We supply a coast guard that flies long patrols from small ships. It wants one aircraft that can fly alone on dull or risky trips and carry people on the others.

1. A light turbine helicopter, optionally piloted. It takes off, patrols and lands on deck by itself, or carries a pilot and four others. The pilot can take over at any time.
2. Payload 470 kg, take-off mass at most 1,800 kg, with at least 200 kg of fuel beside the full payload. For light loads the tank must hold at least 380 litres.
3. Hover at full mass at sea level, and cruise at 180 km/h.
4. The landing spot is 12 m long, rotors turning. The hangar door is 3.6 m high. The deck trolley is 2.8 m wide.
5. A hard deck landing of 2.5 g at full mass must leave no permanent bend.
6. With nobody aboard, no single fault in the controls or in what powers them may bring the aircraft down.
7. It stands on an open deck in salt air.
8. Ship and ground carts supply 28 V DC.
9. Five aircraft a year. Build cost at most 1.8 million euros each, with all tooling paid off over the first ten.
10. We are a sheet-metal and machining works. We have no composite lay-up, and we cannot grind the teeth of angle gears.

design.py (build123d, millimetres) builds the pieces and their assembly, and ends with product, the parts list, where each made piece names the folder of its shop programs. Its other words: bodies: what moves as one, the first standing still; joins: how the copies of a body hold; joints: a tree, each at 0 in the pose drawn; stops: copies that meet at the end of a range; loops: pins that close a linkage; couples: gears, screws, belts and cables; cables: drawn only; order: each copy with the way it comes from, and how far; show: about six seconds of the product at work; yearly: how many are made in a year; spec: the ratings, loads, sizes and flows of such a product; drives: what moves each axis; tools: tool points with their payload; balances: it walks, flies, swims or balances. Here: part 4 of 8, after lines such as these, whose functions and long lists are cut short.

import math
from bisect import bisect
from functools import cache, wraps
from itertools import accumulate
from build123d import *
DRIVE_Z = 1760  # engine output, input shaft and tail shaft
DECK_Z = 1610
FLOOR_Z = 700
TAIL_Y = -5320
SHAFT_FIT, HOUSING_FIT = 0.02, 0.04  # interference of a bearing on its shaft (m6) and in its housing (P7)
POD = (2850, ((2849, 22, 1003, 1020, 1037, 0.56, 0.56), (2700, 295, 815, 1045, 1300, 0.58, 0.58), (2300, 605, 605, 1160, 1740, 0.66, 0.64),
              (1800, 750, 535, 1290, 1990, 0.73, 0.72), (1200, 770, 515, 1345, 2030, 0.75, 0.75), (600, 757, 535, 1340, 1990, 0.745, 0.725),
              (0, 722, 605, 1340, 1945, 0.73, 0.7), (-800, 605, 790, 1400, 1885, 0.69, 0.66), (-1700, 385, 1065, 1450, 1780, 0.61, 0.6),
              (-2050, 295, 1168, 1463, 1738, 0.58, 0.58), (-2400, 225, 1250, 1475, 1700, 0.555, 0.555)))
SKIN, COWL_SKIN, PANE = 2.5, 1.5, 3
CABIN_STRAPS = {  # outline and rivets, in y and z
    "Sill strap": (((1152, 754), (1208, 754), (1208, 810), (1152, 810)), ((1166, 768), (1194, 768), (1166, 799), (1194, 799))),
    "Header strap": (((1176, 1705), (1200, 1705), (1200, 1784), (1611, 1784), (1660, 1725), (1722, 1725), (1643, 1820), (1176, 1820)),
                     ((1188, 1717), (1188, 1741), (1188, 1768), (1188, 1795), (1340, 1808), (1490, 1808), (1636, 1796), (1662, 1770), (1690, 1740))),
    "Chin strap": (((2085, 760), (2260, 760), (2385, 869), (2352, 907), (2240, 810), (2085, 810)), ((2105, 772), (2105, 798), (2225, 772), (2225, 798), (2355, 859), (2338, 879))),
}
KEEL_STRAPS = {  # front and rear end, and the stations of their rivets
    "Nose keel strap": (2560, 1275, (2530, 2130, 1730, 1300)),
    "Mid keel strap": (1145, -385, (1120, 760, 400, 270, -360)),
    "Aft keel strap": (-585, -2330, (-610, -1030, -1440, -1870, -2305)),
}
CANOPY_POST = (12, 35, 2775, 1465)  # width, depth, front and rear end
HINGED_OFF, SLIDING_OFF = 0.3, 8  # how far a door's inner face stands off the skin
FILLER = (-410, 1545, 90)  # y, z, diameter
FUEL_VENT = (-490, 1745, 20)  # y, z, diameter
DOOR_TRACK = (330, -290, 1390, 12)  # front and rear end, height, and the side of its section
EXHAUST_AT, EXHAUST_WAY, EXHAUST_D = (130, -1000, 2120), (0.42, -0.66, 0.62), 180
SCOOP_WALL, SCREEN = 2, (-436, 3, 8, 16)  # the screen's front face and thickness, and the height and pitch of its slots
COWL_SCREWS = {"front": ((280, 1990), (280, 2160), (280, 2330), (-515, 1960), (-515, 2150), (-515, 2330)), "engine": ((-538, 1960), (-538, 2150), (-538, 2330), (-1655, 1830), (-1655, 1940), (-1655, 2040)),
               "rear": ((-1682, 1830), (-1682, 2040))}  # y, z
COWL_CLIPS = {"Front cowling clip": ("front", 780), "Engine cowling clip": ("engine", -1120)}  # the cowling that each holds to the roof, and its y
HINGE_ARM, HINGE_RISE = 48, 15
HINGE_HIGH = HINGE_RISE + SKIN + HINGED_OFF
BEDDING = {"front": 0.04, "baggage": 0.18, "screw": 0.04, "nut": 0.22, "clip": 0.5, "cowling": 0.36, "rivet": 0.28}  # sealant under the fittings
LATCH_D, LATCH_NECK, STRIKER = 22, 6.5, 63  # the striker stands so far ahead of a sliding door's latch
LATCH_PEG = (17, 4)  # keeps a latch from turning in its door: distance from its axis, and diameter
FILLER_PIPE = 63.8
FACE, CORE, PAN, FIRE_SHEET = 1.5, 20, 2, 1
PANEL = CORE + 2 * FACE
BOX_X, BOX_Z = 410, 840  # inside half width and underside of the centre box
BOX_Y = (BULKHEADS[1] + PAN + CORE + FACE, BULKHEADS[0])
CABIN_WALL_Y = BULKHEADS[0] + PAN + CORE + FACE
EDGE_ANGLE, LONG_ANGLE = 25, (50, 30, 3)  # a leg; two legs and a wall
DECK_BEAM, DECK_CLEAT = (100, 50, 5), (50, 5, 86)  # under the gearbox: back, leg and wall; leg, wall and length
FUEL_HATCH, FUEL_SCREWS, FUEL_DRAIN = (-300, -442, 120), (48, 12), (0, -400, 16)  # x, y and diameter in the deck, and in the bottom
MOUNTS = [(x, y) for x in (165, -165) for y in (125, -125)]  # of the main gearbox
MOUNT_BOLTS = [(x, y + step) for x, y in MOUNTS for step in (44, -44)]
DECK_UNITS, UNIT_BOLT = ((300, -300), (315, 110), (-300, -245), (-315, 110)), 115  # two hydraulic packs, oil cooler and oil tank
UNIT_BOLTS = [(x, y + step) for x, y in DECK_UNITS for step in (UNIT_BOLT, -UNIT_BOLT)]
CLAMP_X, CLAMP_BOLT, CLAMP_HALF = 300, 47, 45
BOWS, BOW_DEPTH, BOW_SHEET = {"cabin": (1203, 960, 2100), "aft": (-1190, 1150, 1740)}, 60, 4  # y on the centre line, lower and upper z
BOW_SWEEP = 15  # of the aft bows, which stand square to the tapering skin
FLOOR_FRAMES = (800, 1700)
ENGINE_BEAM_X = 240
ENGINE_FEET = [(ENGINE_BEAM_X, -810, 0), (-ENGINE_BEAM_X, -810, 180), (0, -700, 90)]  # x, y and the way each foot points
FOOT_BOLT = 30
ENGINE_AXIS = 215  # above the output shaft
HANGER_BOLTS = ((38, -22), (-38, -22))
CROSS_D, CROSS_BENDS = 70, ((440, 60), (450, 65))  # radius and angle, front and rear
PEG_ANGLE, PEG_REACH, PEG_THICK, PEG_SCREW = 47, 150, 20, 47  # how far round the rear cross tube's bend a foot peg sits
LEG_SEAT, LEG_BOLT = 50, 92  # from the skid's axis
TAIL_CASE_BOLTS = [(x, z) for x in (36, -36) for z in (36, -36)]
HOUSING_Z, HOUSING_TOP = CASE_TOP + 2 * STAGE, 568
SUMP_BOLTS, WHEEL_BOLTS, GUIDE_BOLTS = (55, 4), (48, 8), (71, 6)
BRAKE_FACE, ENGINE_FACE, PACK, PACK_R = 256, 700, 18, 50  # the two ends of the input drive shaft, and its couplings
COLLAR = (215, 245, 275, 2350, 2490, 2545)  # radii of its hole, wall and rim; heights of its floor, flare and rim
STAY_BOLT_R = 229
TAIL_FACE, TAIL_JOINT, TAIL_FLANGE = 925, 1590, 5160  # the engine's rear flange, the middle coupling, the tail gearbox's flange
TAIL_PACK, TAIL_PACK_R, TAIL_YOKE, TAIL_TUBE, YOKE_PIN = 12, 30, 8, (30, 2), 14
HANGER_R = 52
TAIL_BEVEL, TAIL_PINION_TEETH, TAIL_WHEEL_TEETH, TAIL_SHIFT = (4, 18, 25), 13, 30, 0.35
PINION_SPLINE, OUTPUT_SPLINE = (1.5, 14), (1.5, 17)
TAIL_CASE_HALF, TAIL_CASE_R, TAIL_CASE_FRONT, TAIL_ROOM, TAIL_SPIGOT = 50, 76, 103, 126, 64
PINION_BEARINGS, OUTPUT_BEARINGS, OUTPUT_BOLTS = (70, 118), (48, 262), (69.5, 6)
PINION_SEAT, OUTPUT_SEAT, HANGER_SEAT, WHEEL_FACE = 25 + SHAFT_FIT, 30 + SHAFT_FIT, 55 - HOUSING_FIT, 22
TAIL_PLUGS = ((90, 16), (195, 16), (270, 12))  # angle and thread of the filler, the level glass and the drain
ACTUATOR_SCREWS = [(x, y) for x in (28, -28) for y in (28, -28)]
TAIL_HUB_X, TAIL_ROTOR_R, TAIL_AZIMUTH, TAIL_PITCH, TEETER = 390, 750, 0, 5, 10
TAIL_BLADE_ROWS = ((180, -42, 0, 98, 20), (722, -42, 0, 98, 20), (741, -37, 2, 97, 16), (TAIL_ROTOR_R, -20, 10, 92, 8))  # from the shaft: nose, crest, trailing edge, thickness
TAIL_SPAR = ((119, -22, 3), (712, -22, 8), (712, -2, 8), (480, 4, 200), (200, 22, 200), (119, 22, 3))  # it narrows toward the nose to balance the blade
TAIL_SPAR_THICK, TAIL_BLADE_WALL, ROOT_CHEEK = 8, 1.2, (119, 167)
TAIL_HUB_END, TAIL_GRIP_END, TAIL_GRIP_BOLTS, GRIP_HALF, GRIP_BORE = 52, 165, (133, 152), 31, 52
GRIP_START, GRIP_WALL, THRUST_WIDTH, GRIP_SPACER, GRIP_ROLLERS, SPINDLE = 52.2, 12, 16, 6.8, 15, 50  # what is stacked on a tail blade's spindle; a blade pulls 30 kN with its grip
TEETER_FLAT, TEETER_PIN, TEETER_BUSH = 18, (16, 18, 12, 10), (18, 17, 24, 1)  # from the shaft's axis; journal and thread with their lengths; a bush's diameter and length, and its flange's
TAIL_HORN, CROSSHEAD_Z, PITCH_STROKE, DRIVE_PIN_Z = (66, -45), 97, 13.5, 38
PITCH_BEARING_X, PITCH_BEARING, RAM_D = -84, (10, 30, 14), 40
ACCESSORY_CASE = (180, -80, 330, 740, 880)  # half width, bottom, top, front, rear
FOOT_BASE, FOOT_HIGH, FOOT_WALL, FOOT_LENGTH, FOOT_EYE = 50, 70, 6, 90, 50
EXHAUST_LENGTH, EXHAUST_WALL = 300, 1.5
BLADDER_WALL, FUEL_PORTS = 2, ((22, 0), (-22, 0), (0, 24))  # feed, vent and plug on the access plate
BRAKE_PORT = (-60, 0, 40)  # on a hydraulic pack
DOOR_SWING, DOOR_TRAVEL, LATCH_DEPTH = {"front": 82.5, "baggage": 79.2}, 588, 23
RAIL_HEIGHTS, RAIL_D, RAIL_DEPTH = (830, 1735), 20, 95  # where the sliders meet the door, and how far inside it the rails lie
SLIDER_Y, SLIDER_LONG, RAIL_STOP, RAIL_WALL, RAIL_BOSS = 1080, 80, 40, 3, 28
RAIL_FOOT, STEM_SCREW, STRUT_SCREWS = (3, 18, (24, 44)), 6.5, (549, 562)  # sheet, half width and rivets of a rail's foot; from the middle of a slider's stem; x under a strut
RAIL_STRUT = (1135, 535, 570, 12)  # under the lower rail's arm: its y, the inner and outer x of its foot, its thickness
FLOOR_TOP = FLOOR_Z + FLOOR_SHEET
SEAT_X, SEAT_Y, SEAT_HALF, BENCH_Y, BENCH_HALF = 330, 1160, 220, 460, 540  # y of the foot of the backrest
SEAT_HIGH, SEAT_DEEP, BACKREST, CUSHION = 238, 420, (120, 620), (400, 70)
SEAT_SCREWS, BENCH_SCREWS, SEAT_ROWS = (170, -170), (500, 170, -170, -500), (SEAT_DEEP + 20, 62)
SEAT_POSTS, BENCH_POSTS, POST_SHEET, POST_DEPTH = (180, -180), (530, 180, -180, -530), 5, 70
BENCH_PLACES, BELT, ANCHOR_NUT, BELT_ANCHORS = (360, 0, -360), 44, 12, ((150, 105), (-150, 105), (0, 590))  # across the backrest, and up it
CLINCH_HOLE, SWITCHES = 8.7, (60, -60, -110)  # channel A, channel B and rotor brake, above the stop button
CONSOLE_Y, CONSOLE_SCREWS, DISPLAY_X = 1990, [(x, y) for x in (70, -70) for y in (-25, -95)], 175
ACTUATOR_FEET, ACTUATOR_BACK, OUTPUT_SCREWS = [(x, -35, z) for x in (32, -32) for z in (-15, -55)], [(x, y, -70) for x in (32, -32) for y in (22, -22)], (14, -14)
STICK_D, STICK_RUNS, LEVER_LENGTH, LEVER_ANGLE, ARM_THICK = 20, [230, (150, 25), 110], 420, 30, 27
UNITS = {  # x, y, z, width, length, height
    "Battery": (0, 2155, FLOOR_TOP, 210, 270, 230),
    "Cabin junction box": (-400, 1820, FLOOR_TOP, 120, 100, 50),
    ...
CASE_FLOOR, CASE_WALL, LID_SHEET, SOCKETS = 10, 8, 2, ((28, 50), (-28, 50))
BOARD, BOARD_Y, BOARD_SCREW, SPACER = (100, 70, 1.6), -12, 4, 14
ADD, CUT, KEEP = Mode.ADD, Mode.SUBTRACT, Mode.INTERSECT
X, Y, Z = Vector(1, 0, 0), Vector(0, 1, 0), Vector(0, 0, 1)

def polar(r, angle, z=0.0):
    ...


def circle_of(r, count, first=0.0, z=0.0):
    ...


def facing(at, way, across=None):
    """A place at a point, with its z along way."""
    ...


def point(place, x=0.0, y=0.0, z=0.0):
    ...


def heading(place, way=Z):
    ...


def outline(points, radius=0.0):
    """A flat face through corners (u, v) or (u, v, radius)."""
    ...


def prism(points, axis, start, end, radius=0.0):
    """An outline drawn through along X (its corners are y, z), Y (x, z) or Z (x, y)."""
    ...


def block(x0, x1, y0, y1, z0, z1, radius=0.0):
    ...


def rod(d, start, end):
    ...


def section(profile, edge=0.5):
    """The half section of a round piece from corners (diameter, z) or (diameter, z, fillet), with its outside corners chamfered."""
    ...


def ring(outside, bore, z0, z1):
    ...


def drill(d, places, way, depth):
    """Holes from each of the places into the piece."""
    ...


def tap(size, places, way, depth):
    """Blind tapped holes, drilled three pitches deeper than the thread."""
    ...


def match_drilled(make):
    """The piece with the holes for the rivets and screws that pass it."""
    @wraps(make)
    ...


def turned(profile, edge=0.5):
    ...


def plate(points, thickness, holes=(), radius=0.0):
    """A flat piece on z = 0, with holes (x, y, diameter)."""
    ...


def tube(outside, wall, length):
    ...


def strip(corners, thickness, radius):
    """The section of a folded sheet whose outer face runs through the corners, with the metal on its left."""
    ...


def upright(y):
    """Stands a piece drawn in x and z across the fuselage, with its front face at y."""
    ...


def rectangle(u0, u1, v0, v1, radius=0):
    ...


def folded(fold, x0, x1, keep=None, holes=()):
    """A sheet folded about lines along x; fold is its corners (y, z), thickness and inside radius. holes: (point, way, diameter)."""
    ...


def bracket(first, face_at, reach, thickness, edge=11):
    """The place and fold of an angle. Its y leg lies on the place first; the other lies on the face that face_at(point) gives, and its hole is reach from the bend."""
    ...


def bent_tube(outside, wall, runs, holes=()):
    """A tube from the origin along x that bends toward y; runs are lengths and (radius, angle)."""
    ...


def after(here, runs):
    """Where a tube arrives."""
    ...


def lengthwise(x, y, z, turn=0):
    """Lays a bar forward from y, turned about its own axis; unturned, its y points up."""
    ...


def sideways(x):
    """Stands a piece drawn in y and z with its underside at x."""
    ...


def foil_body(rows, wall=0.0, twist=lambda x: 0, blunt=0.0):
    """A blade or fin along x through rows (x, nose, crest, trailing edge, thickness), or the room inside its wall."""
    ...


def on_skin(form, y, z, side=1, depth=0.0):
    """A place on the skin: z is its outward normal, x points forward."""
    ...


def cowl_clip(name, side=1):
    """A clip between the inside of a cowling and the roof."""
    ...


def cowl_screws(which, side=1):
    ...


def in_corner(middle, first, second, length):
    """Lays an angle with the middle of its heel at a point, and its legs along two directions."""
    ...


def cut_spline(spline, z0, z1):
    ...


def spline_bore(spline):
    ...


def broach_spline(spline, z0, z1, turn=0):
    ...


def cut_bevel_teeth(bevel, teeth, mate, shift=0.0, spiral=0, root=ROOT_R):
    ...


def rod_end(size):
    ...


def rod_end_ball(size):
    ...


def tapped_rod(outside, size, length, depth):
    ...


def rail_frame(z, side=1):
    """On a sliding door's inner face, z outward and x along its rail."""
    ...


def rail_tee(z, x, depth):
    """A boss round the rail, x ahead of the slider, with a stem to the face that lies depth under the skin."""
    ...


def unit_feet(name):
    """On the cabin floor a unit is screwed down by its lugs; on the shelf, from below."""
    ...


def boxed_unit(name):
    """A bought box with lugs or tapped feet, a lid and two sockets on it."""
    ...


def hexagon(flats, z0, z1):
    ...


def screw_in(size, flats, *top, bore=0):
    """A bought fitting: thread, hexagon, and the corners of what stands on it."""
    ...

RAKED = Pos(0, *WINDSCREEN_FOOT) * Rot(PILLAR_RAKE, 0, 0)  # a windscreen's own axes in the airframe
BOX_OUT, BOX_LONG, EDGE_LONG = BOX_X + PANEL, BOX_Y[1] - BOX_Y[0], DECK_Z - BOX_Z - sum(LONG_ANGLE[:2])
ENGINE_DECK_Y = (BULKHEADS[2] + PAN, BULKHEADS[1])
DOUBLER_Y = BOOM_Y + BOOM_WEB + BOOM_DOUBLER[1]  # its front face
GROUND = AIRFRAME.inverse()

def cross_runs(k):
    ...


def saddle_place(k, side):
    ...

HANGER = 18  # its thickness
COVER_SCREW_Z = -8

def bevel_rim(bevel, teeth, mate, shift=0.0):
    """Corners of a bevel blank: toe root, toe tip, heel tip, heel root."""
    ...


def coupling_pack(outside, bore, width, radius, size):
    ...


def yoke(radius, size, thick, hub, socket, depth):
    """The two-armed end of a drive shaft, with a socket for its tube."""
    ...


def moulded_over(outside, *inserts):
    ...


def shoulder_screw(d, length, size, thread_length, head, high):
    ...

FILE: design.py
def make_scissor_pin():
    return shoulder_screw(8, 30, 6, 11, 13, 5.5)


def make_servo_case():
    """Two cylinders in tandem, their valve block, and the two motors that move the valves."""
    with BuildPart() as case:
        revolve(section([(0, 30), (22, 30), (22, 50), (50, 62), (50, 280), (36, 290), (20.06, 290), (20.06, 190), (0, 190)], 0), Axis.Z)
        add(block(15, 75, -30, 30, 85, 160, 6))
        add([rod(28, (54, y, 160), (54, y, 215)) for y in (15, -15)])
        drill(10, [(0, 0, 30)], Z, 22)
    return case.part


def make_servo_ram():
    return turned([(0, 52), (10, 52), (10, 30), (20, 30), (20, 200), (0, 200)], 0)


COLLAR_FOLD = ([(COLLAR[0], 0), (COLLAR[1], 0), (COLLAR[1], COLLAR[4] - COLLAR[3]), (COLLAR[2], COLLAR[5] - COLLAR[3])], 1.5, 5)


def make_mast_collar():
    with BuildPart() as collar:
        revolve(Plane.XZ * outline(strip(*COLLAR_FOLD)), Axis.Z)
        drill(6.6, circle_of(STAY_BOLT_R, 3), Z, 2)
    return collar.part


STAY = COLLAR[3] - DRIVE_Z - HOUSING_TOP - 16


def make_collar_stay():
    return plate(rectangle(GUIDE_BOLTS[0] - 12, STAY_BOLT_R + 10, -10, 10, 5), STAY, [(GUIDE_BOLTS[0], 0, 9), (STAY_BOLT_R, 0, 6)])


# Tail drive shafts
def make_tail_coupling():
    return coupling_pack(76, 34, TAIL_PACK, TAIL_PACK_R, 6)


def make_tail_yoke():
    with BuildPart() as end:
        add(yoke(TAIL_PACK_R, 6, TAIL_YOKE, 36, TAIL_TUBE[0] + 0.1, 28))
        drill(6, [(0, -20, TAIL_YOKE + YOKE_PIN)], Y, 40)
    return end.part


def pinned_tube(length):
    with BuildPart() as shaft:
        add(tube(*TAIL_TUBE, length))
        drill(6, [(0, -20, z) for z in (YOKE_PIN, length - YOKE_PIN)], Y, 40)
    return shaft.part


def make_short_tail_shaft():
    return pinned_tube(TAIL_JOINT - TAIL_FACE - TAIL_PACK - 2 * TAIL_YOKE)


def make_long_tail_shaft():
    return pinned_tube(TAIL_FLANGE - TAIL_JOINT - 2 * TAIL_PACK - 2 * TAIL_YOKE)


def make_shaft_hanger():
    with BuildPart() as hanger:
        extrude(outline([(-HANGER_R, -32, 3), (HANGER_R, -32, 3), (HANGER_R, HANGER_R, HANGER_R - 1), (-HANGER_R, HANGER_R, HANGER_R - 1)]), HANGER, dir=Z)
        drill(HANGER_SEAT, [(0, 0, HANGER)], -Z, 13)
        drill(49, [(0, 0, 0)], Z, HANGER)
        drill(6, [(x, z, 0) for x, z in HANGER_BOLTS], Z, HANGER)
        for side in (1, -1):
            tap(5, [(side * HANGER_R, COVER_SCREW_Z, HANGER / 2)], -X * side, 11)
    return hanger.part


# Tail gearbox
TAIL_PORTS = [facing(polar(TAIL_CASE_R, angle), polar(1, angle)) for angle, _ in TAIL_PLUGS]


def make_tail_gear_case():
    """Drawn with z along the tail rotor's shaft and x forward."""
    half, r = TAIL_CASE_HALF, TAIL_CASE_R
    with BuildPart() as case:
        with BuildSketch(Plane.XY.offset(-half)) as face:
            Circle(r)
            add(outline(rectangle(0, TAIL_CASE_FRONT, -half, half)))
            fillet(face.vertices().filter_by(lambda v: 0 < v.X < r), 12)
        extrude(amount=2 * half)
        drill(TAIL_ROOM, [(0, 0, half)], -Z, 84)
        drill(TAIL_SPIGOT, [(TAIL_CASE_FRONT, 0, 0)], -X, TAIL_CASE_FRONT - 52)
        drill(15, [(0, 0, -half)], Z, 20)
        drill(24, [(0, 0, -half)], Z, 7)
        tap(6, circle_of(*OUTPUT_BOLTS, 30, half), -Z, 13)
        tap(5, [(x, y, -half) for x, y in ACTUATOR_SCREWS], Z, 10)
        tap(8, [(TAIL_CASE_FRONT, y, z) for y, z in TAIL_CASE_BOLTS], -X, 18)
        for port, (_, d) in zip(TAIL_PORTS, TAIL_PLUGS):
            drill(d, [point(port)], -heading(port), 16)
    return case.part


def make_tail_quill():
    inner, outer = PINION_BEARINGS
    front, spigot, seat = TAIL_CASE_FRONT, TAIL_SPIGOT - 0.05, 47 - HOUSING_FIT
    with BuildPart() as quill:
        outside = [(spigot, inner - 2), (spigot, front), (120, front), (120, front + 10), (78, front + 10), (78, outer + 23)]
        revolve(section(outside + [(seat, outer + 23), (seat, outer), (42, outer), (42, inner + 12), (seat, inner + 12), (seat, inner - 2)]), Axis.Z)
        drill(9, [(x, y, front) for x, y in TAIL_CASE_BOLTS], Z, 10)
    return quill.part


FLANGE_Z = -TAIL_Y - TAIL_FLANGE


def make_tail_pinion():
    rim, seat, end = bevel_rim(TAIL_BEVEL, TAIL_PINION_TEETH, TAIL_WHEEL_TEETH, TAIL_SHIFT), PINION_BEARINGS[1] + 11.5, FLANGE_Z
    shank = [(31, rim[3][1]), (31, PINION_BEARINGS[0]), (PINION_SEAT, PINION_BEARINGS[0]), (PINION_SEAT, seat), (17, seat), (17, end - 18), (24, end - 18), (24, end - 3), (13.5, end - 3), (13.5, end + 0.5), (16, end + 0.5), (16, end + 10)]
    with BuildPart() as pinion:
        revolve(section([(0, rim[0][1]), *rim, *shank, (0, end + 10)]), Axis.Z)
        cut_bevel_teeth(TAIL_BEVEL, TAIL_PINION_TEETH, TAIL_WHEEL_TEETH, TAIL_SHIFT)
        cut_spline(PINION_SPLINE, end - 18, end - 3)
    return pinion.part


def make_pinion_spacer():
    return turned(ring(31, 25.1, PINION_BEARINGS[0] + 12, PINION_BEARINGS[1]))


def make_tail_flange():
    seat, bore = PINION_BEARINGS[1] + 12, spline_bore(PINION_SPLINE)
    with BuildPart() as flange:
        revolve(section([(bore, seat), (31, seat), (31, seat + 2), (35, seat + 2), (35, FLANGE_Z - 12), (76, FLANGE_Z - 12), (76, FLANGE_Z), (bore, FLANGE_Z)]), Axis.Z)
        broach_spline(PINION_SPLINE, seat, FLANGE_Z)
        drill(6, circle_of(TAIL_PACK_R, 2, 0, FLANGE_Z - 12), Z, 12)
    return flange.part


def make_tail_wheel():
    rim, seat, bore = bevel_rim(TAIL_BEVEL, TAIL_WHEEL_TEETH, TAIL_PINION_TEETH, -TAIL_SHIFT), OUTPUT_BEARINGS[0], spline_bore(OUTPUT_SPLINE)
    with BuildPart() as wheel:
        revolve(section([(bore, WHEEL_FACE), (84.2, WHEEL_FACE), *rim[1:], (108, 40), (37, 40), (37, seat), (bore, seat)]), Axis.Z)
        cut_bevel_teeth(TAIL_BEVEL, TAIL_WHEEL_TEETH, TAIL_PINION_TEETH, -TAIL_SHIFT)
        broach_spline(OUTPUT_SPLINE, WHEEL_FACE, seat)
    return wheel.part


def make_output_housing():
    inner, outer = OUTPUT_BEARINGS
    half, spigot, seat = TAIL_CASE_HALF, TAIL_ROOM - 0.05, 55 - HOUSING_FIT
    with BuildPart() as housing:
        outside = [(spigot, half - 6), (spigot, half), (2 * TAIL_CASE_R, half), (2 * TAIL_CASE_R, half + 10), (104, half + 10), (72, half + 40), (66, outer + 23)]
        revolve(section(outside + [(seat, outer + 23), (seat, outer), (50, outer), (50, inner + 13), (seat, inner + 13), (seat, half - 6)]), Axis.Z)
        drill(6.6, circle_of(*OUTPUT_BOLTS, 30, half), Z, 10)
    return housing.part


def make_output_spacer():
    return turned(ring(36, 31, OUTPUT_BEARINGS[0] + 13, OUTPUT_BEARINGS[1]))


def make_tail_rotor_shaft():
    inner, outer = OUTPUT_BEARINGS
    hub, end = TAIL_HUB_X, TAIL_HUB_X + 72
    outside = [(22, 9), (22, 21.5), (19.5, 21.5), (19.5, 25), (28.5, 25), (28.5, inner - 11), (21.5, inner - 11), (21.5, inner + 0.5), (OUTPUT_SEAT, inner + 0.5), (OUTPUT_SEAT, outer + 13), (35, outer + 13), (35, hub - 18), (44, hub - 18), (44, hub + 18), (28, hub + 18), (28, end)]
    with BuildPart() as shaft:
        revolve(section(outside + [(16, end), (16, end - 15), (15, end - 15), (15, 24), (16, 24), (16, 9)]), Axis.Z)
        cut_spline(OUTPUT_SPLINE, 25, inner - 11)
        for side in (1, -1):
            add(block(-30, 30, *sorted((side * TEETER_FLAT, side * 30)), hub - 18, hub + 18), mode=CUT)
            drill(TEETER_PIN[2], [(0, side * TEETER_FLAT, hub)], -Y * side, 15)
        add(prism(rectangle(-2.525, 2.525, hub + DRIVE_PIN_Z - PITCH_STROKE - 2.5, hub + DRIVE_PIN_Z + PITCH_STROKE + 2.5, 2.5), "Y", -20, 20), mode=CUT)
    return shaft.part


def make_pitch_rod():
    seat, head, journal = PITCH_BEARING_X + PITCH_BEARING[2], TAIL_HUB_X + CROSSHEAD_Z - 7, PITCH_BEARING[0]
    with BuildPart() as bar:
        revolve(section([(0, PITCH_BEARING_X - 13), (journal, PITCH_BEARING_X - 13), (journal, seat), (14, seat), (14, head), (10, head), (10, head + 27), (0, head + 27)]), Axis.Z)
        drill(5, [(0, -8, TAIL_HUB_X + DRIVE_PIN_Z)], Y, 16)
    return bar.part


def make_pitch_actuator():
    """A screw jack that either of its two motors drives."""
    face = -TAIL_CASE_HALF
    with BuildPart() as case:
        add(block(-35, 35, -35, 35, face - 6, face, 7))
        add(rod(50, (0, 0, face - 6), (0, 0, face - 82)))
        add(block(-62, 25, -31, 31, face - 104, face - 82, 14))
        add([rod(28, (-44, y, face - 82), (-44, y, face - 26)) for y in (15, -15)])
        drill(RAM_D + 0.06, [(0, 0, face)], -Z, 78)
        drill(5.5, [(x, y, face) for x, y in ACTUATOR_SCREWS], -Z, 6)
    return case.part


def make_pitch_ram():
    """Holds the pitch bearing between a shoulder and a circlip."""
    z, (_, outside, width) = PITCH_BEARING_X, PITCH_BEARING
    seat, top = outside - SHAFT_FIT, z + width
    groove = [(seat, top + 1.3), (31.4, top + 1.3), (31.4, top), (seat, top)]
    return turned([(0, z - 26), (RAM_D, z - 26), (RAM_D, top + 5), (seat, top + 5), *groove, (seat, z), (24, z), (24, z - 16), (0, z - 16)], 0)


def make_pitch_bearing_inner():
    bore, _, width = PITCH_BEARING
    return turned([(bore, 0), (17, 0), (17, 2), (14, 2), (14, width - 2), (17, width - 2), (17, width), (bore, width)], 0)


def make_pitch_bearing_outer():
    """With its two rows of balls as one rib, which runs in the inner ring's track."""
    _, outside, width = PITCH_BEARING
    return turned([(24, 0), (outside, 0), (outside, width), (24, width), (24, width - 2.05), (14.1, width - 2.05), (14.1, 2.05), (24, 2.05)], 0)


# Tail rotor, drawn with x along a blade and z outboard
def make_teeter_hub():
    seat, length, _, flange = TEETER_BUSH
    inside, outside = TEETER_FLAT + 0.05 + flange, TEETER_FLAT + 0.05 + length
    with BuildPart() as hub:
        extrude(Pos(0, 0, -20) * outline([(s * x, s * y, 8) for s in (1, -1) for x, y in ((TAIL_HUB_END, -24), (TAIL_HUB_END, 24), (20, outside), (-20, outside))]), 40, dir=Z)
        add(block(-24.8, 24.8, -inside, inside, -20, 20, 6.5), mode=CUT)
        drill(seat, [(0, -outside, 0)], Y, 2 * outside)
        drill(16, [(-TAIL_HUB_END, 0, 0)], X, 2 * TAIL_HUB_END)
    return hub.part


def make_teeter_pin():
    return shoulder_screw(*TEETER_PIN, 24, 11)


def make_teeter_bush():
    (seat, length, flange, thick), bore = TEETER_BUSH, TEETER_PIN[0] + 0.04
    return turned([(bore, 0), (flange, 0), (flange, thick), (seat + SHAFT_FIT, thick), (seat + SHAFT_FIT, length), (bore, length)], 0)


def make_tail_grip():
    start, half, (x, y) = GRIP_START, GRIP_HALF, TAIL_HORN
    with BuildPart() as grip:
        add(prism(rectangle(-half, half, -half, half, 22), "X", start, TAIL_GRIP_END))
        add(prism([(y, -9), (y, 9), (7 - half, half, 12), (half, half, 22), (half, -half, 22), (7 - half, -half, 12)], "X", start, x + 13))
        drill(GRIP_BORE - SHAFT_FIT, [(start + GRIP_WALL, 0, 0)], X, TAIL_GRIP_END)
        drill(26 - SHAFT_FIT, [(start, 0, 0)], X, GRIP_WALL)
        tap(6, [(x, y, 0)], Y, 14)
        drill(8.2, [(bolt, 0, -half) for bolt in TAIL_GRIP_BOLTS], Z, 2 * half)
    return grip.part


def make_grip_spacer():
    """Centres the thrust bearing's washer; its narrow end bears on the roller bearing's inner ring."""
    return turned([(20.1, -4), (29.96, -4), (29.96, 0), (49, 0), (49, GRIP_SPACER - 1), (29, GRIP_SPACER - 1), (29, GRIP_SPACER), (20.1, GRIP_SPACER)], 0)


def make_grip_screw():
    return shoulder_screw(20, SPINDLE, 16, 22, 30, 14)


def make_root_cheek():
    """Two of them round off a tail blade's spar to the grip's bore."""
    start, end = ROOT_CHEEK
    with BuildPart() as cheek:
        add(rod(GRIP_BORE - 0.1, (start, 0, 0), (end, 0, 0)))
        add(block(start, end, -GRIP_HALF, GRIP_HALF, TAIL_SPAR_THICK / 2, GRIP_HALF), mode=KEEP)
        drill(8.2, [(x, 0, 0) for x in TAIL_GRIP_BOLTS], Z, GRIP_HALF)
    return cheek.part

def tail_spar_body():
    return prism(TAIL_SPAR, "Z", -TAIL_SPAR_THICK / 2, TAIL_SPAR_THICK / 2)


def make_tail_blade_spar():
    with BuildPart() as spar:
        add(tail_spar_body())
        drill(8.2, [(x, 0, -TAIL_SPAR_THICK) for x in TAIL_GRIP_BOLTS], Z, 2 * TAIL_SPAR_THICK)
    return spar.part


def tail_blade_body(wall=0.0):
    return foil_body(TAIL_BLADE_ROWS[:-1], wall, blunt=1) if wall else foil_body(TAIL_BLADE_ROWS)


def make_tail_blade_skin():
    """Cured round core and spar in a closed, heated mould."""
    return moulded_over(tail_blade_body(), tail_blade_body(TAIL_BLADE_WALL), tail_spar_body())


def make_tail_blade_core():
    """Rigid foam, moulded round the spar."""
    return moulded_over(tail_blade_body(TAIL_BLADE_WALL), tail_spar_body())


def make_crosshead():
    x, y = TAIL_HORN
    with BuildPart() as head:
        extrude(Pos(0, 0, -7) * outline([(s * u, s * v, r) for s in (1, -1) for u, v, r in ((x - 10, y, 3), (x + 10, y, 3), (x + 10, y + 22, 8), (6, 16, 20))]), 14, dir=Z)
        drill(10.1, [(0, 0, -7)], Z, 14)
        for s in (1, -1):
            tap(6, [(s * x, s * y, 0)], Y * s, 14)
    return head.part


TAIL_LINK = 52


def make_tail_pitch_link():
    return tapped_rod(10, 6, TAIL_LINK, 12)


def make_small_rod_end():
    return rod_end(6)


def make_small_rod_end_ball():
    return rod_end_ball(6)


# Engine, fuel and hydraulics
EXHAUSTS = [facing((side * EXHAUST_AT[0], *EXHAUST_AT[1:]), (side * EXHAUST_WAY[0], *EXHAUST_WAY[1:])) for side in (1, -1)]
ENGINE = Pos(0, 0, DRIVE_Z) * facing((0, 0, 0), -Y, X)
FEET = [Pos(x, y, DECK_Z) * Rot(0, 0, turn) for x, y, turn in ENGINE_FEET]
ENGINE_PADS = [ENGINE.inverse() * foot * facing((-FOOT_BASE / 2, 0, FOOT_EYE), X) for foot in FEET]


def make_engine():
    half, low, high, front, rear = ACCESSORY_CASE
    inlet = [(0, 490), (40, 510), (120, 510), (120, 480), (168, 470), (176, 478), (150, 500)]
    core = [(150, 640), (190, 690), (190, 715), (296, 715), (296, front), (256, front), (256, 1080), (230, 1090), (230, 1250), (250, 1270), (250, 1400), (150, 1450), (0, 1460)]
    with BuildPart() as engine:
        revolve(Pos(0, ENGINE_AXIS) * section(inlet + core, 0), Axis((0, ENGINE_AXIS, 0), Z))
        add(block(-half, half, low, high, front, rear, 60))
        add([block(-215, 215, -125, low + 10, 780, 840), block(-30, 30, -125, low + 10, 725, 780)])
        for side, outlet in zip((1, -1), EXHAUSTS):
            add([rod(60, (side * 165, 165, rear), (side * 165, 165, 1370)), rod(56, (side * 60, 200, 1335), (side * 165, 165, 1335))])  # air tubes to the combustor
            neck = ENGINE.inverse() * outlet
            add([rod(EXHAUST_D, point(neck, z=-100), point(neck)), rod(EXHAUST_D - 2 * EXHAUST_WALL - 0.1, point(neck), point(neck, z=40))])
            drill(EXHAUST_D - 10, [point(neck, z=40)], -heading(neck), 60)
        add([rod(120, (125, -10, rear), (125, -10, 1080)), block(-175, -85, -60, 60, rear, 1000, 12)])  # starter-generator and fuel control
        drill(50.06, [(0, 0, front)], Z, rear - front)
        for pad in ENGINE_PADS:
            drill(12, [point(pad)], -heading(pad), 28)
    return engine.part


def make_engine_output():
    with BuildPart() as shaft:
        revolve(section([(0, ENGINE_FACE), (124, ENGINE_FACE), (124, ENGINE_FACE + 12), (50, ENGINE_FACE + 12), (50, TAIL_FACE - 28), (44, TAIL_FACE - 28), (44, TAIL_FACE - 12), (76, TAIL_FACE - 12), (76, TAIL_FACE), (0, TAIL_FACE)], 0), Axis.Z)
        drill(10, circle_of(PACK_R, 2, 90, ENGINE_FACE), Z, 12)
        drill(6, circle_of(TAIL_PACK_R, 2, 90, TAIL_FACE - 12), Z, 12)
    return shaft.part


def make_engine_foot():
    """An angle along z, with its base on the x axis."""
    with BuildPart() as foot:
        extrude(outline([(0, 0), (FOOT_BASE, 0), (FOOT_BASE, FOOT_WALL), (FOOT_WALL, FOOT_WALL), (FOOT_WALL, FOOT_HIGH), (0, FOOT_HIGH)]), FOOT_LENGTH, dir=Z)
        drill(9, [(FOOT_BASE / 2, 0, FOOT_LENGTH / 2 + step) for step in (FOOT_BOLT, -FOOT_BOLT)], Y, FOOT_WALL)
        drill(13.5, [(0, FOOT_EYE, FOOT_LENGTH / 2)], X, FOOT_WALL)
    return foot.part


def make_exhaust_stub():
    return tube(EXHAUST_D, EXHAUST_WALL, EXHAUST_LENGTH)


CELL_TOP, CELL_FLOOR = DECK_Z - PANEL - 0.2, BOX_Z + PANEL


def bladder(inset):
    """The fuel cell's shape, so far inside the box, with a trough round each deck beam."""
    x, (aft, fore), beam = BOX_X - 0.2 - inset, BOX_Y, MOUNTS[0][0]
    troughs = [block(*sorted((side * (beam - 80 - inset), side * (beam + 35 + inset))), aft, fore, CELL_TOP - DECK_BEAM[0] - 2 - inset, DECK_Z) for side in (1, -1)]
    return block(-x, x, aft + 0.2 + inset, fore - 0.2 - inset, CELL_FLOOR + inset, CELL_TOP - inset, 40 - inset) - troughs


def make_fuel_cell():
    hatch, drain = Vector(*FUEL_HATCH[:2], CELL_TOP), Vector(*FUEL_DRAIN[:2], CELL_FLOOR)
    with BuildPart() as cell:
        add(bladder(0))
        add(bladder(BLADDER_WALL), mode=CUT)
        add([rod(FUEL_HATCH[2], hatch, hatch - Z * 12), rod(40, drain, drain + Z * 10)])  # the nut ring and the drain's boss
        drill(FILLER_PIPE + 0.2, [(0.2 - BOX_X, *FILLER[:2])], X, BLADDER_WALL)
        drill(80, [hatch], -Z, 12)
        drill(4, [hatch + p for p in circle_of(*FUEL_SCREWS)], -Z, 10)
        drill(12, [drain], Z, 10)
    return cell.part


def make_fuel_access_plate():
    """Hangs the boost pump and the level probe into the cell, and has the feed and vent ports."""
    foot = CELL_FLOOR - CELL_TOP + BLADDER_WALL + 6
    with BuildPart() as cover:
        revolve(section([(0, foot), (64, foot), (64, foot + 90), (24, foot + 100), (24, 0), (114, 0), (114, 4), (0, 4)], 0), Axis.Z)
        add([rod(18, (x, y, 4), (x, y, 24)) for x, y in FUEL_PORTS])
        drill(4.5, circle_of(*FUEL_SCREWS), Z, 4)
    return cover.part


def make_fuel_drain():
    with BuildPart() as valve:
        add(rod(12, (0, 0, -PANEL - 9), (0, 0, 0)))
        add(hexagon(19, 0, 7))
        add(rod(8, (0, 0, 7), (0, 0, 18)))
    return valve.part


def make_fuel_vent():
    neck = FUEL_VENT[2] - 0.2
    return turned([(10, -24), (neck, -24), (neck, 0), (40, 0), (36, 4), (10, 4)], 0)


def make_fuel_filler():
    mouth = on_skin(POD, *FILLER[:2], -1)
    with BuildPart() as filler:
        add(facing((10 - BOX_X, *FILLER[:2]), -X) * tube(FILLER_PIPE, 2, round(-BOX_X - point(mouth).X) - 2))
        add([rod(FILLER[2] - 14, point(mouth, z=-24), point(mouth)), rod(FILLER[2] + 12, point(mouth), point(mouth, z=3))])
        add(mouth * block(-24, 24, -7, 7, 1, 3, 6), mode=CUT)
    return filler.part


def deck_unit(body):
    with BuildPart() as unit:
        add(block(-65, 65, -UNIT_BOLT - 15, UNIT_BOLT + 15, 0, 5, 20))
        add(body)
        drill(11, [(0, step, 0) for step in (UNIT_BOLT, -UNIT_BOLT)], Z, 5)
    return unit.part


def make_hydraulic_pack():
    return deck_unit([block(-60, 60, -95, 95, 5, 70, 10) - rod(12, BRAKE_PORT, Vector(BRAKE_PORT) + X * 14), rod(100, (0, -42, 70), (0, -42, 190)), rod(76, (0, 54, 70), (0, 54, 170))])


def make_brake_valve():
    return screw_in(12, 19, (30, 8), (30, 48), (12, 48), (12, 58))


def make_oil_cooler():
    return deck_unit([block(-62, -12, -95, 95, 5, 180, 4), rod(150, (-12, 0, 95), (50, 0, 95)), block(-62, -12, 20, 80, 180, 225, 4), rod(44, (-12, 50, 202), (55, 50, 202))])


def make_oil_tank():
    return deck_unit([block(-60, 60, -98, 98, 5, 215, 30), rod(50, (0, 40, 215), (0, 40, 235))])


# Door fittings
@match_drilled
def make_lower_slider():
    return rail_tee(RAIL_HEIGHTS[0], 0, -SLIDING_OFF)


@match_drilled
def make_upper_slider():
    return rail_tee(RAIL_HEIGHTS[1], 0, -SLIDING_OFF - 0.1)


@match_drilled
def make_lower_rail_arm():
    return rail_tee(RAIL_HEIGHTS[0], SLIDER_LONG, SKIN)


@match_drilled
def make_upper_rail_arm():
    return rail_tee(RAIL_HEIGHTS[1], SLIDER_LONG, SKIN)


STOP_X = -SLIDER_LONG / 2 - DOOR_TRAVEL - RAIL_STOP / 2  # along a rail, from its slider


@match_drilled
def make_door_rail():
    return tube(RAIL_D, RAIL_WALL, 2 * SLIDER_LONG + DOOR_TRAVEL + RAIL_STOP)


def rail_foot(rail):
    """Holds a rail's stop to the cabin's rear wall."""
    seat = rail * facing((STOP_X, 0, -RAIL_BOSS / 2), -Z)
    return seat, *bracket(seat, lambda p: facing((p.X, CABIN_WALL_Y, p.Z), Y), RAIL_FOOT[2], RAIL_FOOT[0])


@match_drilled
def make_rail_foot():
    return folded(rail_foot(RAILS[0])[2], -RAIL_FOOT[1], RAIL_FOOT[1])


@match_drilled
def make_rail_stop():
    return turned(ring(RAIL_BOSS, RAIL_D + 0.1, 0, RAIL_STOP))


@match_drilled
def make_rail_strut():
    """Takes a foot's weight on the lower rail down to the floor; drawn in x and z."""
    _, inner, outer, thickness = RAIL_STRUT
    arm = rail_frame(RAIL_HEIGHTS[0]) * Pos(0, 0, -RAIL_DEPTH)
    under = math.copysign(RAIL_BOSS / 2, -heading(arm, Y).Z)
    head = [point(arm, 0, under, side * RAIL_BOSS / 2) for side in (1, -1)]
    return plate([(inner, FLOOR_TOP), (outer, FLOOR_TOP), *[(p.X, p.Z) for p in head]], thickness)


def make_hinge_leaf():
    with BuildPart() as leaf:
        add(block(-14, 14, -13, 13, 0, 3, 5))
        add(prism([(7, 1), (14, 1), (HINGE_ARM, HINGE_RISE - 5), (HINGE_ARM, HINGE_RISE + 5), (7, 9)], "Y", -3, 3))
        add(prism([(HINGE_ARM, HINGE_RISE - 2), (HINGE_ARM + 17, HINGE_RISE + 6.5, 1.5), (HINGE_ARM + 15, HINGE_RISE + 10.5, 1.5), (HINGE_ARM - 3, HINGE_RISE + 6)], "Y", -3, 3))  # the heel that stops it
        add(rod(18, (HINGE_ARM, -3, HINGE_RISE), (HINGE_ARM, 3, HINGE_RISE)))
        with Locations((HINGE_ARM, 0, HINGE_RISE)):
            Sphere(5.03, rotation=(90, 0, 0), mode=CUT)
        drill(6.6, [(0, 0, 0)], Z, 3)
    return leaf.part


def make_hinge_clevis():
    with BuildPart() as clevis:
        add(block(-42, 14, -12, 12, 0, 3, 5))
        for y in (-11, 8):
            add(prism([(-8, 1), (-30, 1), (-HINGE_ARM - 7, HINGE_HIGH - 7, 5), (-HINGE_ARM - 7, HINGE_HIGH + 7, 5), (-HINGE_ARM + 5, HINGE_HIGH + 7, 5)], "Y", y, y + 3))
        add(rod(5, (-HINGE_ARM, -9, HINGE_HIGH), (-HINGE_ARM, 9, HINGE_HIGH)))
        with Locations((-HINGE_ARM, 0, HINGE_HIGH)):
            Sphere(5, rotation=(90, 0, 0))
        drill(6.6, [(0, 0, 0)], Z, 3)
    return clevis.part


def make_latch_body():
    reach, peg = LATCH_PEG
    with BuildPart() as body:
        add(turned([(12.06, 3.2 - LATCH_DEPTH), (18, 3.2 - LATCH_DEPTH), (18, -3.3), (30, -3.3), (30, -0.2), (LATCH_D, -0.2), (LATCH_D, LATCH_NECK), (12.06, LATCH_NECK)], 0))
        add([block(-reach - peg, -LATCH_D / 2, -peg, peg, -3.3, -0.4), rod(peg, (-reach, 0, -1), (-reach, 0, SKIN - 0.2))])
    return body.part


def make_hook_body():
    return make_latch_body()


def latch_rotor(*tongue):
    with BuildPart() as rotor:
        revolve(section([(0, -LATCH_DEPTH), (12, -LATCH_DEPTH), (12, LATCH_NECK + 0.1), (20, LATCH_NECK + 0.1), (20, 9), (0, 9)], 0), Axis.Z)
        add([block(-9, 9, -2.5, 2.5, 9, 20, 2), *tongue])
        add([rod(14, (0, 0, -LATCH_DEPTH - 14), (0, 0, -LATCH_DEPTH)), block(-70, 9, -8, 8, -LATCH_DEPTH - 22, -LATCH_DEPTH - 14, 6)])  # the inside handle
    return rotor.part


def make_latch_cam():
    return latch_rotor(block(-9, 50, -9, 9, -LATCH_DEPTH, 3 - LATCH_DEPTH, 4), block(40, 48, -6, 6, 3 - LATCH_DEPTH, -SKIN - 1, 3))


def make_latch_hook():
    return latch_rotor(prism([(-9, -9, 4), (45, -9), (55, -14), (STRIKER + 14, -14, 5), (STRIKER + 14, 8, 3), (STRIKER + 3.3, 8), (STRIKER + 3.3, -3.3, 3), (STRIKER - 4.5, -3.3, 3), (STRIKER - 4.5, 9), (-9, 9, 4)], "Z", -LATCH_DEPTH, 3 - LATCH_DEPTH))


# Cabin
SEAT_FOLD = ([(-BACKREST[0], SEAT_HIGH + BACKREST[1]), (0, SEAT_HIGH), (SEAT_DEEP, SEAT_HIGH), (SEAT_DEEP, 0), (SEAT_DEEP + 35, 0)], 3, 4)
LEG_FOLD = ([(90, SEAT_HIGH), (40, SEAT_HIGH), (40, 0), (80, 0)], 3, 4)
CONSOLE_FOLD = ([(-120, 0), (0, 0), (0, 300), (80, 630), (-40, 660)], 3, 4)
GIMBAL_FOLD = ([(-22, 10), (49, 10), (49, 120)], 4, 5)
PEDAL_FOLD = ([(-25, 10), (40, 10), (75, 130)], 4, 5)
PANEL_FACE = facing((0, 40, 465), (0, -330, 80)) * Pos(0, 0, CONSOLE_FOLD[1])  # the middle of the instrument panel, z toward the pilot
DISPLAY_SCREWS = [(x, y) for x in (50, -50) for y in (50, -50)]
SEAT_BACK = facing((0, 0, SEAT_HIGH), (0, BACKREST[1], BACKREST[0]), -X) * Pos(0, 0, SEAT_FOLD[1])  # on a backrest's front: y up it, z toward the sitter


def seat_part(fold, half, screws, y, places=()):
    """A seat's shell or leg; the holes in its top let a driver reach the leg's screws."""
    anchors = [(point(SEAT_BACK, place + x, up), heading(SEAT_BACK), 9) for place in places for x, up in BELT_ANCHORS]
    return folded(fold, -half, half, holes=[((x, y, 0), Z, 6.6) for x in screws] + [((x, SEAT_ROWS[1], SEAT_HIGH), Z, 14) for x in screws] + anchors)


def make_seat_shell():
    return seat_part(SEAT_FOLD, SEAT_HALF, SEAT_SCREWS, SEAT_ROWS[0], [0])


def make_seat_leg():
    return seat_part(LEG_FOLD, SEAT_HALF, SEAT_SCREWS, SEAT_ROWS[1])


def make_bench_shell():
    return seat_part(SEAT_FOLD, BENCH_HALF, BENCH_SCREWS, SEAT_ROWS[0], BENCH_PLACES)


def make_bench_leg():
    return seat_part(LEG_FOLD, BENCH_HALF, BENCH_SCREWS, SEAT_ROWS[1])


def make_seat_post():
    """Stands on the floor behind a backrest; drawn in y and z."""
    (lean, high), leg = BACKREST, LEG_FOLD[0][1][0]
    corners = [(-POST_DEPTH, 0), (leg, 0), (leg, SEAT_HIGH), (0, SEAT_HIGH), (-lean, SEAT_HIGH + high), (-lean - 12, SEAT_HIGH + high - 3, 3), (-POST_DEPTH, SEAT_HIGH, 100)]
    return plate(corners, POST_SHEET, [((leg - POST_DEPTH) / 2, SEAT_HIGH / 2 - 20, 50)])


def make_seat_harness():
    """Lap belt and shoulder straps, buckled over the cushion."""
    (reach, lap), _, (_, top) = BELT_ANCHORS
    half, over, side = BELT / 2, CUSHION[1] + 3, reach + 16
    with BuildPart() as harness:
        add(prism([(-side - 2, 0), (-side - 2, over + 2), (side + 2, over + 2), (side + 2, 0), (side, 0), (side, over), (-side, over), (-side, 0)], "Y", lap - half, lap + half))
        add([block(*sorted((s * (reach - 14), s * side)), lap - half, lap + half, 0, 3) for s in (1, -1)] + [block(-30 - BELT, 30 + BELT, top - 24, top + 14, 0, 3)])
        add([rod(18, (x, up, 3), (x, up, ANCHOR_NUT)) for x, up in BELT_ANCHORS])
        strap = [(lap, over), (top - 24, over), (top - 24, 0), (top - 22, 0), (top - 22, over + 2), (lap, over + 2)]
        add([prism(strap, "X", *sorted((s * 30, s * (30 + BELT)))) for s in (1, -1)])
        add(rod(70, (0, lap, over), (0, lap, over + 16)))
        drill(8, [(x, up, 0) for x, up in BELT_ANCHORS], Z, ANCHOR_NUT)
    return harness.part


def cushion(half):
    return plate(rectangle(-CUSHION[0] / 2, CUSHION[0] / 2, -CUSHION[1] / 2, CUSHION[1] / 2, 20), 2 * half)


def make_seat_cushion():
    return cushion(SEAT_HALF)


def make_bench_cushion():
    return cushion(BENCH_HALF)


def make_instrument_console():
    front = prism([(-110, -10), (110, -10), (110, 270, 20), (330, 270, 10), (330, 700), (-330, 700), (-330, 270, 10), (-110, 270, 20)], "Y", -200, 200)
    holes = [((x, y, 0), Z, 6.6) for x, y in CONSOLE_SCREWS] + [(point(PANEL_FACE, 0, y), heading(PANEL_FACE), 22.3) for y in (0, *SWITCHES)]
    holes += [(point(PANEL_FACE, side * DISPLAY_X + x, y), heading(PANEL_FACE), 6.6) for side in (1, -1) for x, y in DISPLAY_SCREWS]
    holes += [(point(PANEL_FACE, side * DISPLAY_X), heading(PANEL_FACE), 30) for side in (1, -1)]
    return folded(CONSOLE_FOLD, -330, 330, front, holes)


def make_flight_display():
    with BuildPart() as display:
        add(block(-135, 135, -105, 105, 0, 36, 10))
        add(block(-115, 115, -85, 85, 34, 36, 3), mode=CUT)
        drill(6, [(x, y, 0) for x, y in DISPLAY_SCREWS], Z, 12)
    return display.part


def make_stop_button():
    return turned([(0, -40), (20, -40), (20, -18), (22, -18), (22, 0), (30, 0), (30, 8), (18, 8), (18, 16), (40, 16), (40, 24), (26, 30), (0, 30)], 0)


def make_guarded_switch():
    return turned([(0, -40), (20, -40), (20, -18), (22, -18), (22, 0), (32, 0), (32, 18), (26, 18), (26, 6), (6, 6), (6, 16), (0, 16)], 0)


def make_control_actuator():
    with BuildPart() as case:
        add(block(-45, 45, -35, 35, -70, 0, 5))
        add([rod(28, (45, y, -35), (90, y, -35)) for y in (15, -15)])
        drill(20.06, [(0, 0, 0)], -Z, 30)
        drill(6, ACTUATOR_FEET, Y, 12)
        drill(6, ACTUATOR_BACK, Z, 11)
    return case.part


def make_actuator_output():
    with BuildPart() as output:
        revolve(section([(0, -29.9), (20, -29.9), (20, 0.5), (44, 0.5), (44, 10), (0, 10)], 0), Axis.Z)
        drill(6, [(0, y, 0.5) for y in OUTPUT_SCREWS], Z, 9.5)
    return output.part


def make_gimbal_bracket():
    return folded(GIMBAL_FOLD, -45, 45, holes=[((0, y, 10), Z, 6.6) for y in OUTPUT_SCREWS] + [(point(ON_GIMBAL, *foot), Y, 6.6) for foot in ACTUATOR_FEET])


ON_GIMBAL = facing((35, 84, 70), X, -Z)
ARM_SOCKET = facing((0, 40, 10 + ARM_THICK / 2), Y, X)


def make_control_arm():
    with BuildPart() as arm:
        add(prism([(-16, -24, 8), (16, -24, 8), (16, 80), (-16, 80)], "Z", 10, 10 + ARM_THICK))
        drill(6.6, [(0, y, 10) for y in OUTPUT_SCREWS], Z, ARM_THICK)
        drill(STICK_D + 0.1, [point(ARM_SOCKET)], Y, 40)
        drill(5, [point(ARM_SOCKET, -16, 0, 20)], X, 32)
    return arm.part


def make_cyclic_stick():
    return bent_tube(STICK_D, 2, STICK_RUNS, [((20, 0, 0), Y, 5)])


def make_collective_lever():
    with BuildPart() as lever:
        add(tube(STICK_D, 2, LEVER_LENGTH))
        drill(5, [(-STICK_D, 0, 20)], X, 2 * STICK_D)
    return lever.part


def make_control_grip():
    return turned([(0, 90), (34, 90), (46, 76), (46, 60), (34, 44), (38, 0), (32, -32), (40, -40), (STICK_D + 0.1, -40), (STICK_D + 0.1, 0), (0, 0)], 0)


def make_pedal_bar():
    front = prism([(-140, 0), (140, 0), (140, 200), (60, 200), (60, 15), (-60, 15), (-60, 200), (-140, 200)], "Y", -100, 100) - block(-60, 60, 25, 100, 0, 200)
    return folded(PEDAL_FOLD, -140, 140, front, [((0, y, 10), Z, 6.6) for y in OUTPUT_SCREWS])


# Electrics
def make_battery():
    return boxed_unit("Battery")


def make_cabin_junction_box():
    return boxed_unit("Cabin junction box")


def make_backup_battery():
    return boxed_unit("Backup battery")


def make_mission_computer():
    return boxed_unit("Mission computer")


def make_air_data_unit():
    return boxed_unit("Air data unit")


def make_power_unit():
    return boxed_unit("Power unit")


def make_inertial_unit():
    return boxed_unit("Inertial unit")


def make_link_radio():
    return boxed_unit("Link radio")


CASE_W, CASE_L, CASE_H = UNITS["Computer case"][3:]
LID_SCREWS = [(sx * (CASE_W / 2 - 6), sy * (CASE_L / 2 - 6)) for sx in (1, -1) for sy in (1, -1)]
BOARD_SCREWS = [(sx * (BOARD[0] / 2 - BOARD_SCREW), sy * (BOARD[1] / 2 - BOARD_SCREW)) for sx in (1, -1) for sy in (1, -1)]


def case_outline(inset=0, radius=6):
    return rectangle(inset - CASE_W / 2, CASE_W / 2 - inset, inset - CASE_L / 2, CASE_L / 2 - inset, radius)


def make_computer_case():
    with BuildPart() as case:
        extrude(outline(case_outline()), CASE_H, dir=Z)
        add(prism(case_outline(CASE_WALL, 11), "Z", CASE_FLOOR, CASE_H), mode=CUT)
        tap(4, [(x, y, CASE_H) for x, y in LID_SCREWS], -Z, 10)
        drill(3, [(x, y + BOARD_Y, 0) for x, y in BOARD_SCREWS], Z, CASE_FLOOR)
        drill(6, unit_feet("Computer case"), Z, CASE_FLOOR)
        drill(22.3, [(x, CASE_L / 2, z) for x, z in SOCKETS], -Y, CASE_WALL)
    return case.part


def make_computer_lid():
    return plate(case_outline(), LID_SHEET, [(x, y, 4.5) for x, y in LID_SCREWS])


def make_computer_socket():
    return turned([(0, -22), (22, -22), (22, 0), (34, 0), (34, 3), (25, 3), (25, 20), (21, 20), (21, 8), (0, 8)], 0)


def make_board_spacer():
    with BuildPart() as spacer:
        add([hexagon(5.5, 0, SPACER), rod(3, (0, 0, -6), (0, 0, 0))])
        drill(3, [(0, 0, SPACER)], -Z, 8)
    return spacer.part


def make_power_board():
    return plate(rectangle(-BOARD[0] / 2, BOARD[0] / 2, -BOARD[1] / 2, BOARD[1] / 2), BOARD[2], [(x, y, 3.2) for x, y in BOARD_SCREWS])


def make_processor_board():
    return make_power_board()


# Where each copy lies in the airframe
HERE = [Pos()]
SIDES = ((1, "right"), (-1, "left"))
PILLARS = ("Front pillar", "Centre pillar", "Rear pillar")
PLACES = {f"{name} {hand}": HERE for name in ("Cabin belly", "Cabin roof", *PILLARS, "Aft skin", "Front door", "Sliding door", "Door seal", "Front pane", "Rear pane", "Front cowling", "Engine cowling", "Intake scoop") for _, hand in SIDES}
PLACES |= {"Nose cap": HERE, "Baggage door": HERE, "Rear fairing": HERE, "Windscreen right": [RAKED], "Windscreen left": [RAKED], "Canopy post": [sideways(-CANOPY_POST[0] / 2)]}
PLACES |= {f"{name} {hand}": HERE for name in CABIN_STRAPS for _, hand in SIDES} | {name: HERE for name in KEEL_STRAPS}
PLACES |= {name: [cowl_clip(name, side)[1] for side, _ in SIDES] for name in COWL_CLIPS}
PLACES |= {f"{which.capitalize()} cowling screw": [place * Pos(0, 0, BEDDING["cowling"] * (spots[k][1] < 2000 if k < len(spots) else which == "front")) for side, _ in SIDES for k, place in enumerate(cowl_screws(which, side))]
           for which, spots in COWL_SCREWS.items()}
PLACES["Door track"] = [Pos(0, 0, DOOR_TRACK[2]) * Rot(0, turn, 0) for turn in (0, 180)]
PLACES["Intake screen"] = [upright(SCREEN[0]), upright(SCREEN[0] - SCREEN[1]) * Rot(0, 180, 0)]

DECK_BEAM_X, DECK_BEAM_Z = MOUNTS[0][0] - DECK_BEAM[1] / 2, DECK_Z - PANEL - DECK_BEAM[0] / 2  # of the middle of its back
CROSS_BEAM_Y = ENGINE_FEET[2][1] - 20
PEGS = [GROUND * saddle_place(1, side) * facing((0, 0, LEG_SEAT), -Y * side, Z) * after(Pos(), [cross_runs(1)[0], (CROSS_BENDS[1][0], CROSS_BENDS[1][1] - PEG_ANGLE)]) * facing((0, 0, 0), X, -Z * side) for side, _ in SIDES]
PLACES |= {name: HERE for name in ("Front bulkhead pan", "Rear bulkhead pan", "Baggage frame", "Boom frame", "Cowling hoop", "Front firewall", "Rear firewall", "Baggage floor", "Radio shelf")}
PLACES |= {
    "Front bulkhead core": [upright(CABIN_WALL_Y - FACE)],
    "Front bulkhead face": [upright(CABIN_WALL_Y)],
    "Rear bulkhead core": [upright(BOX_Y[0] - FACE)],
    "Rear bulkhead face": [upright(BOX_Y[0])],
    "Box side face": [sideways(x) for x in (BOX_X, BOX_OUT - FACE, -BOX_X - FACE, -BOX_OUT)],
    "Box side core": [sideways(x) for x in (BOX_X + FACE, FACE - BOX_OUT)],
    "Deck face": [Pos(0, 0, DECK_Z - PANEL), Pos(0, 0, DECK_Z - FACE)],
    "Deck core": [Pos(0, 0, DECK_Z - FACE - CORE)],
    "Box bottom face": [Pos(0, 0, BOX_Z), Pos(0, 0, BOX_Z + FACE + CORE)],
    "Box bottom core": [Pos(0, 0, BOX_Z + FACE)],
    "Gear beam": [Pos(0, 0, BOX_Z + FACE)],
    "Boom doubler": [upright(DOUBLER_Y)],
    "Deck insert": [Pos(x, y, DECK_Z - FACE - CORE) for x, y in UNIT_BOLTS],
    "Panel insert": [Pos(x, y, DECK_Z - FACE - CORE) for x, y in MOUNT_BOLTS],
    "Long angle": [in_corner((side * (BOX_OUT + LONG_ANGLE[2]), sum(BOX_Y) / 2, z), *legs, BOX_LONG) for side, _ in SIDES
                   for z, legs in ((BOX_Z - LONG_ANGLE[2], (Z, -X * side)), (DECK_Z + LONG_ANGLE[2], (-X * side, -Z)))],
    "Deck beam": [lengthwise(side * DECK_BEAM_X, BOX_Y[0], DECK_BEAM_Z, 180 * (side > 0)) for side, _ in SIDES],
    "Deck cleat": [in_corner((side * (DECK_BEAM_X + DECK_BEAM[2] * (out > 0)), y, DECK_BEAM_Z), inward, X * side * out, DECK_CLEAT[2]) for side, _ in SIDES for y, inward in zip(BOX_Y, (Y, -Y)) for out in (1, -1)],
    "Edge angle": [Pos(x, y, BOX_Z + LONG_ANGLE[0]) * Rot(0, 0, turn) for x, y, turn in ((BOX_OUT, BOX_Y[0], 0), (BOX_OUT, BOX_Y[1], -90), (-BOX_OUT, BOX_Y[0], 90), (-BOX_OUT, BOX_Y[1], 180))]
    + [in_corner((0, y, z), inward, up, EDGE_LONG) for y, inward in zip(BOX_Y, (Y, -Y)) for z, up in ((BOX_Z, -Z), (DECK_Z, Z))],
    "Floor beam": [lengthwise(CLAMP_X + 20, CABIN_WALL_Y, FLOOR_Z - 40)],
    "Floor beam left": [lengthwise(-CLAMP_X - 20, CABIN_WALL_Y, FLOOR_Z - 40)],
    "Rear floor frame": [upright(FLOOR_FRAMES[0] + 1.5)],
    "Front floor frame": [upright(FLOOR_FRAMES[1] + 1.5)],
    "Cabin bow": [upright(BOWS["cabin"][0] + BOW_SHEET), upright(BOWS["cabin"][0]) * Rot(0, 180, 0)],
    "Aft bow": [Pos(0, BOWS["aft"][0], 0) * Rot(0, 0, -side * BOW_SWEEP) * upright(side * BOW_SHEET / 2) * Rot(0, 90 - 90 * side, 0) for side in (1, -1)],
    "Cabin floor": [Pos(0, 0, FLOOR_Z)],
    "Engine deck": [Pos(0, 0, DECK_Z - FIRE_SHEET)],
    "Engine beam": [lengthwise(side * (ENGINE_BEAM_X - 20), ENGINE_DECK_Y[0], DECK_Z - FIRE_SHEET - 30, 180 * (side > 0)) for side, _ in SIDES],
    "Engine cross beam": [facing((20 - ENGINE_BEAM_X, CROSS_BEAM_Y, DECK_Z - FIRE_SHEET - 30), X, Y)],
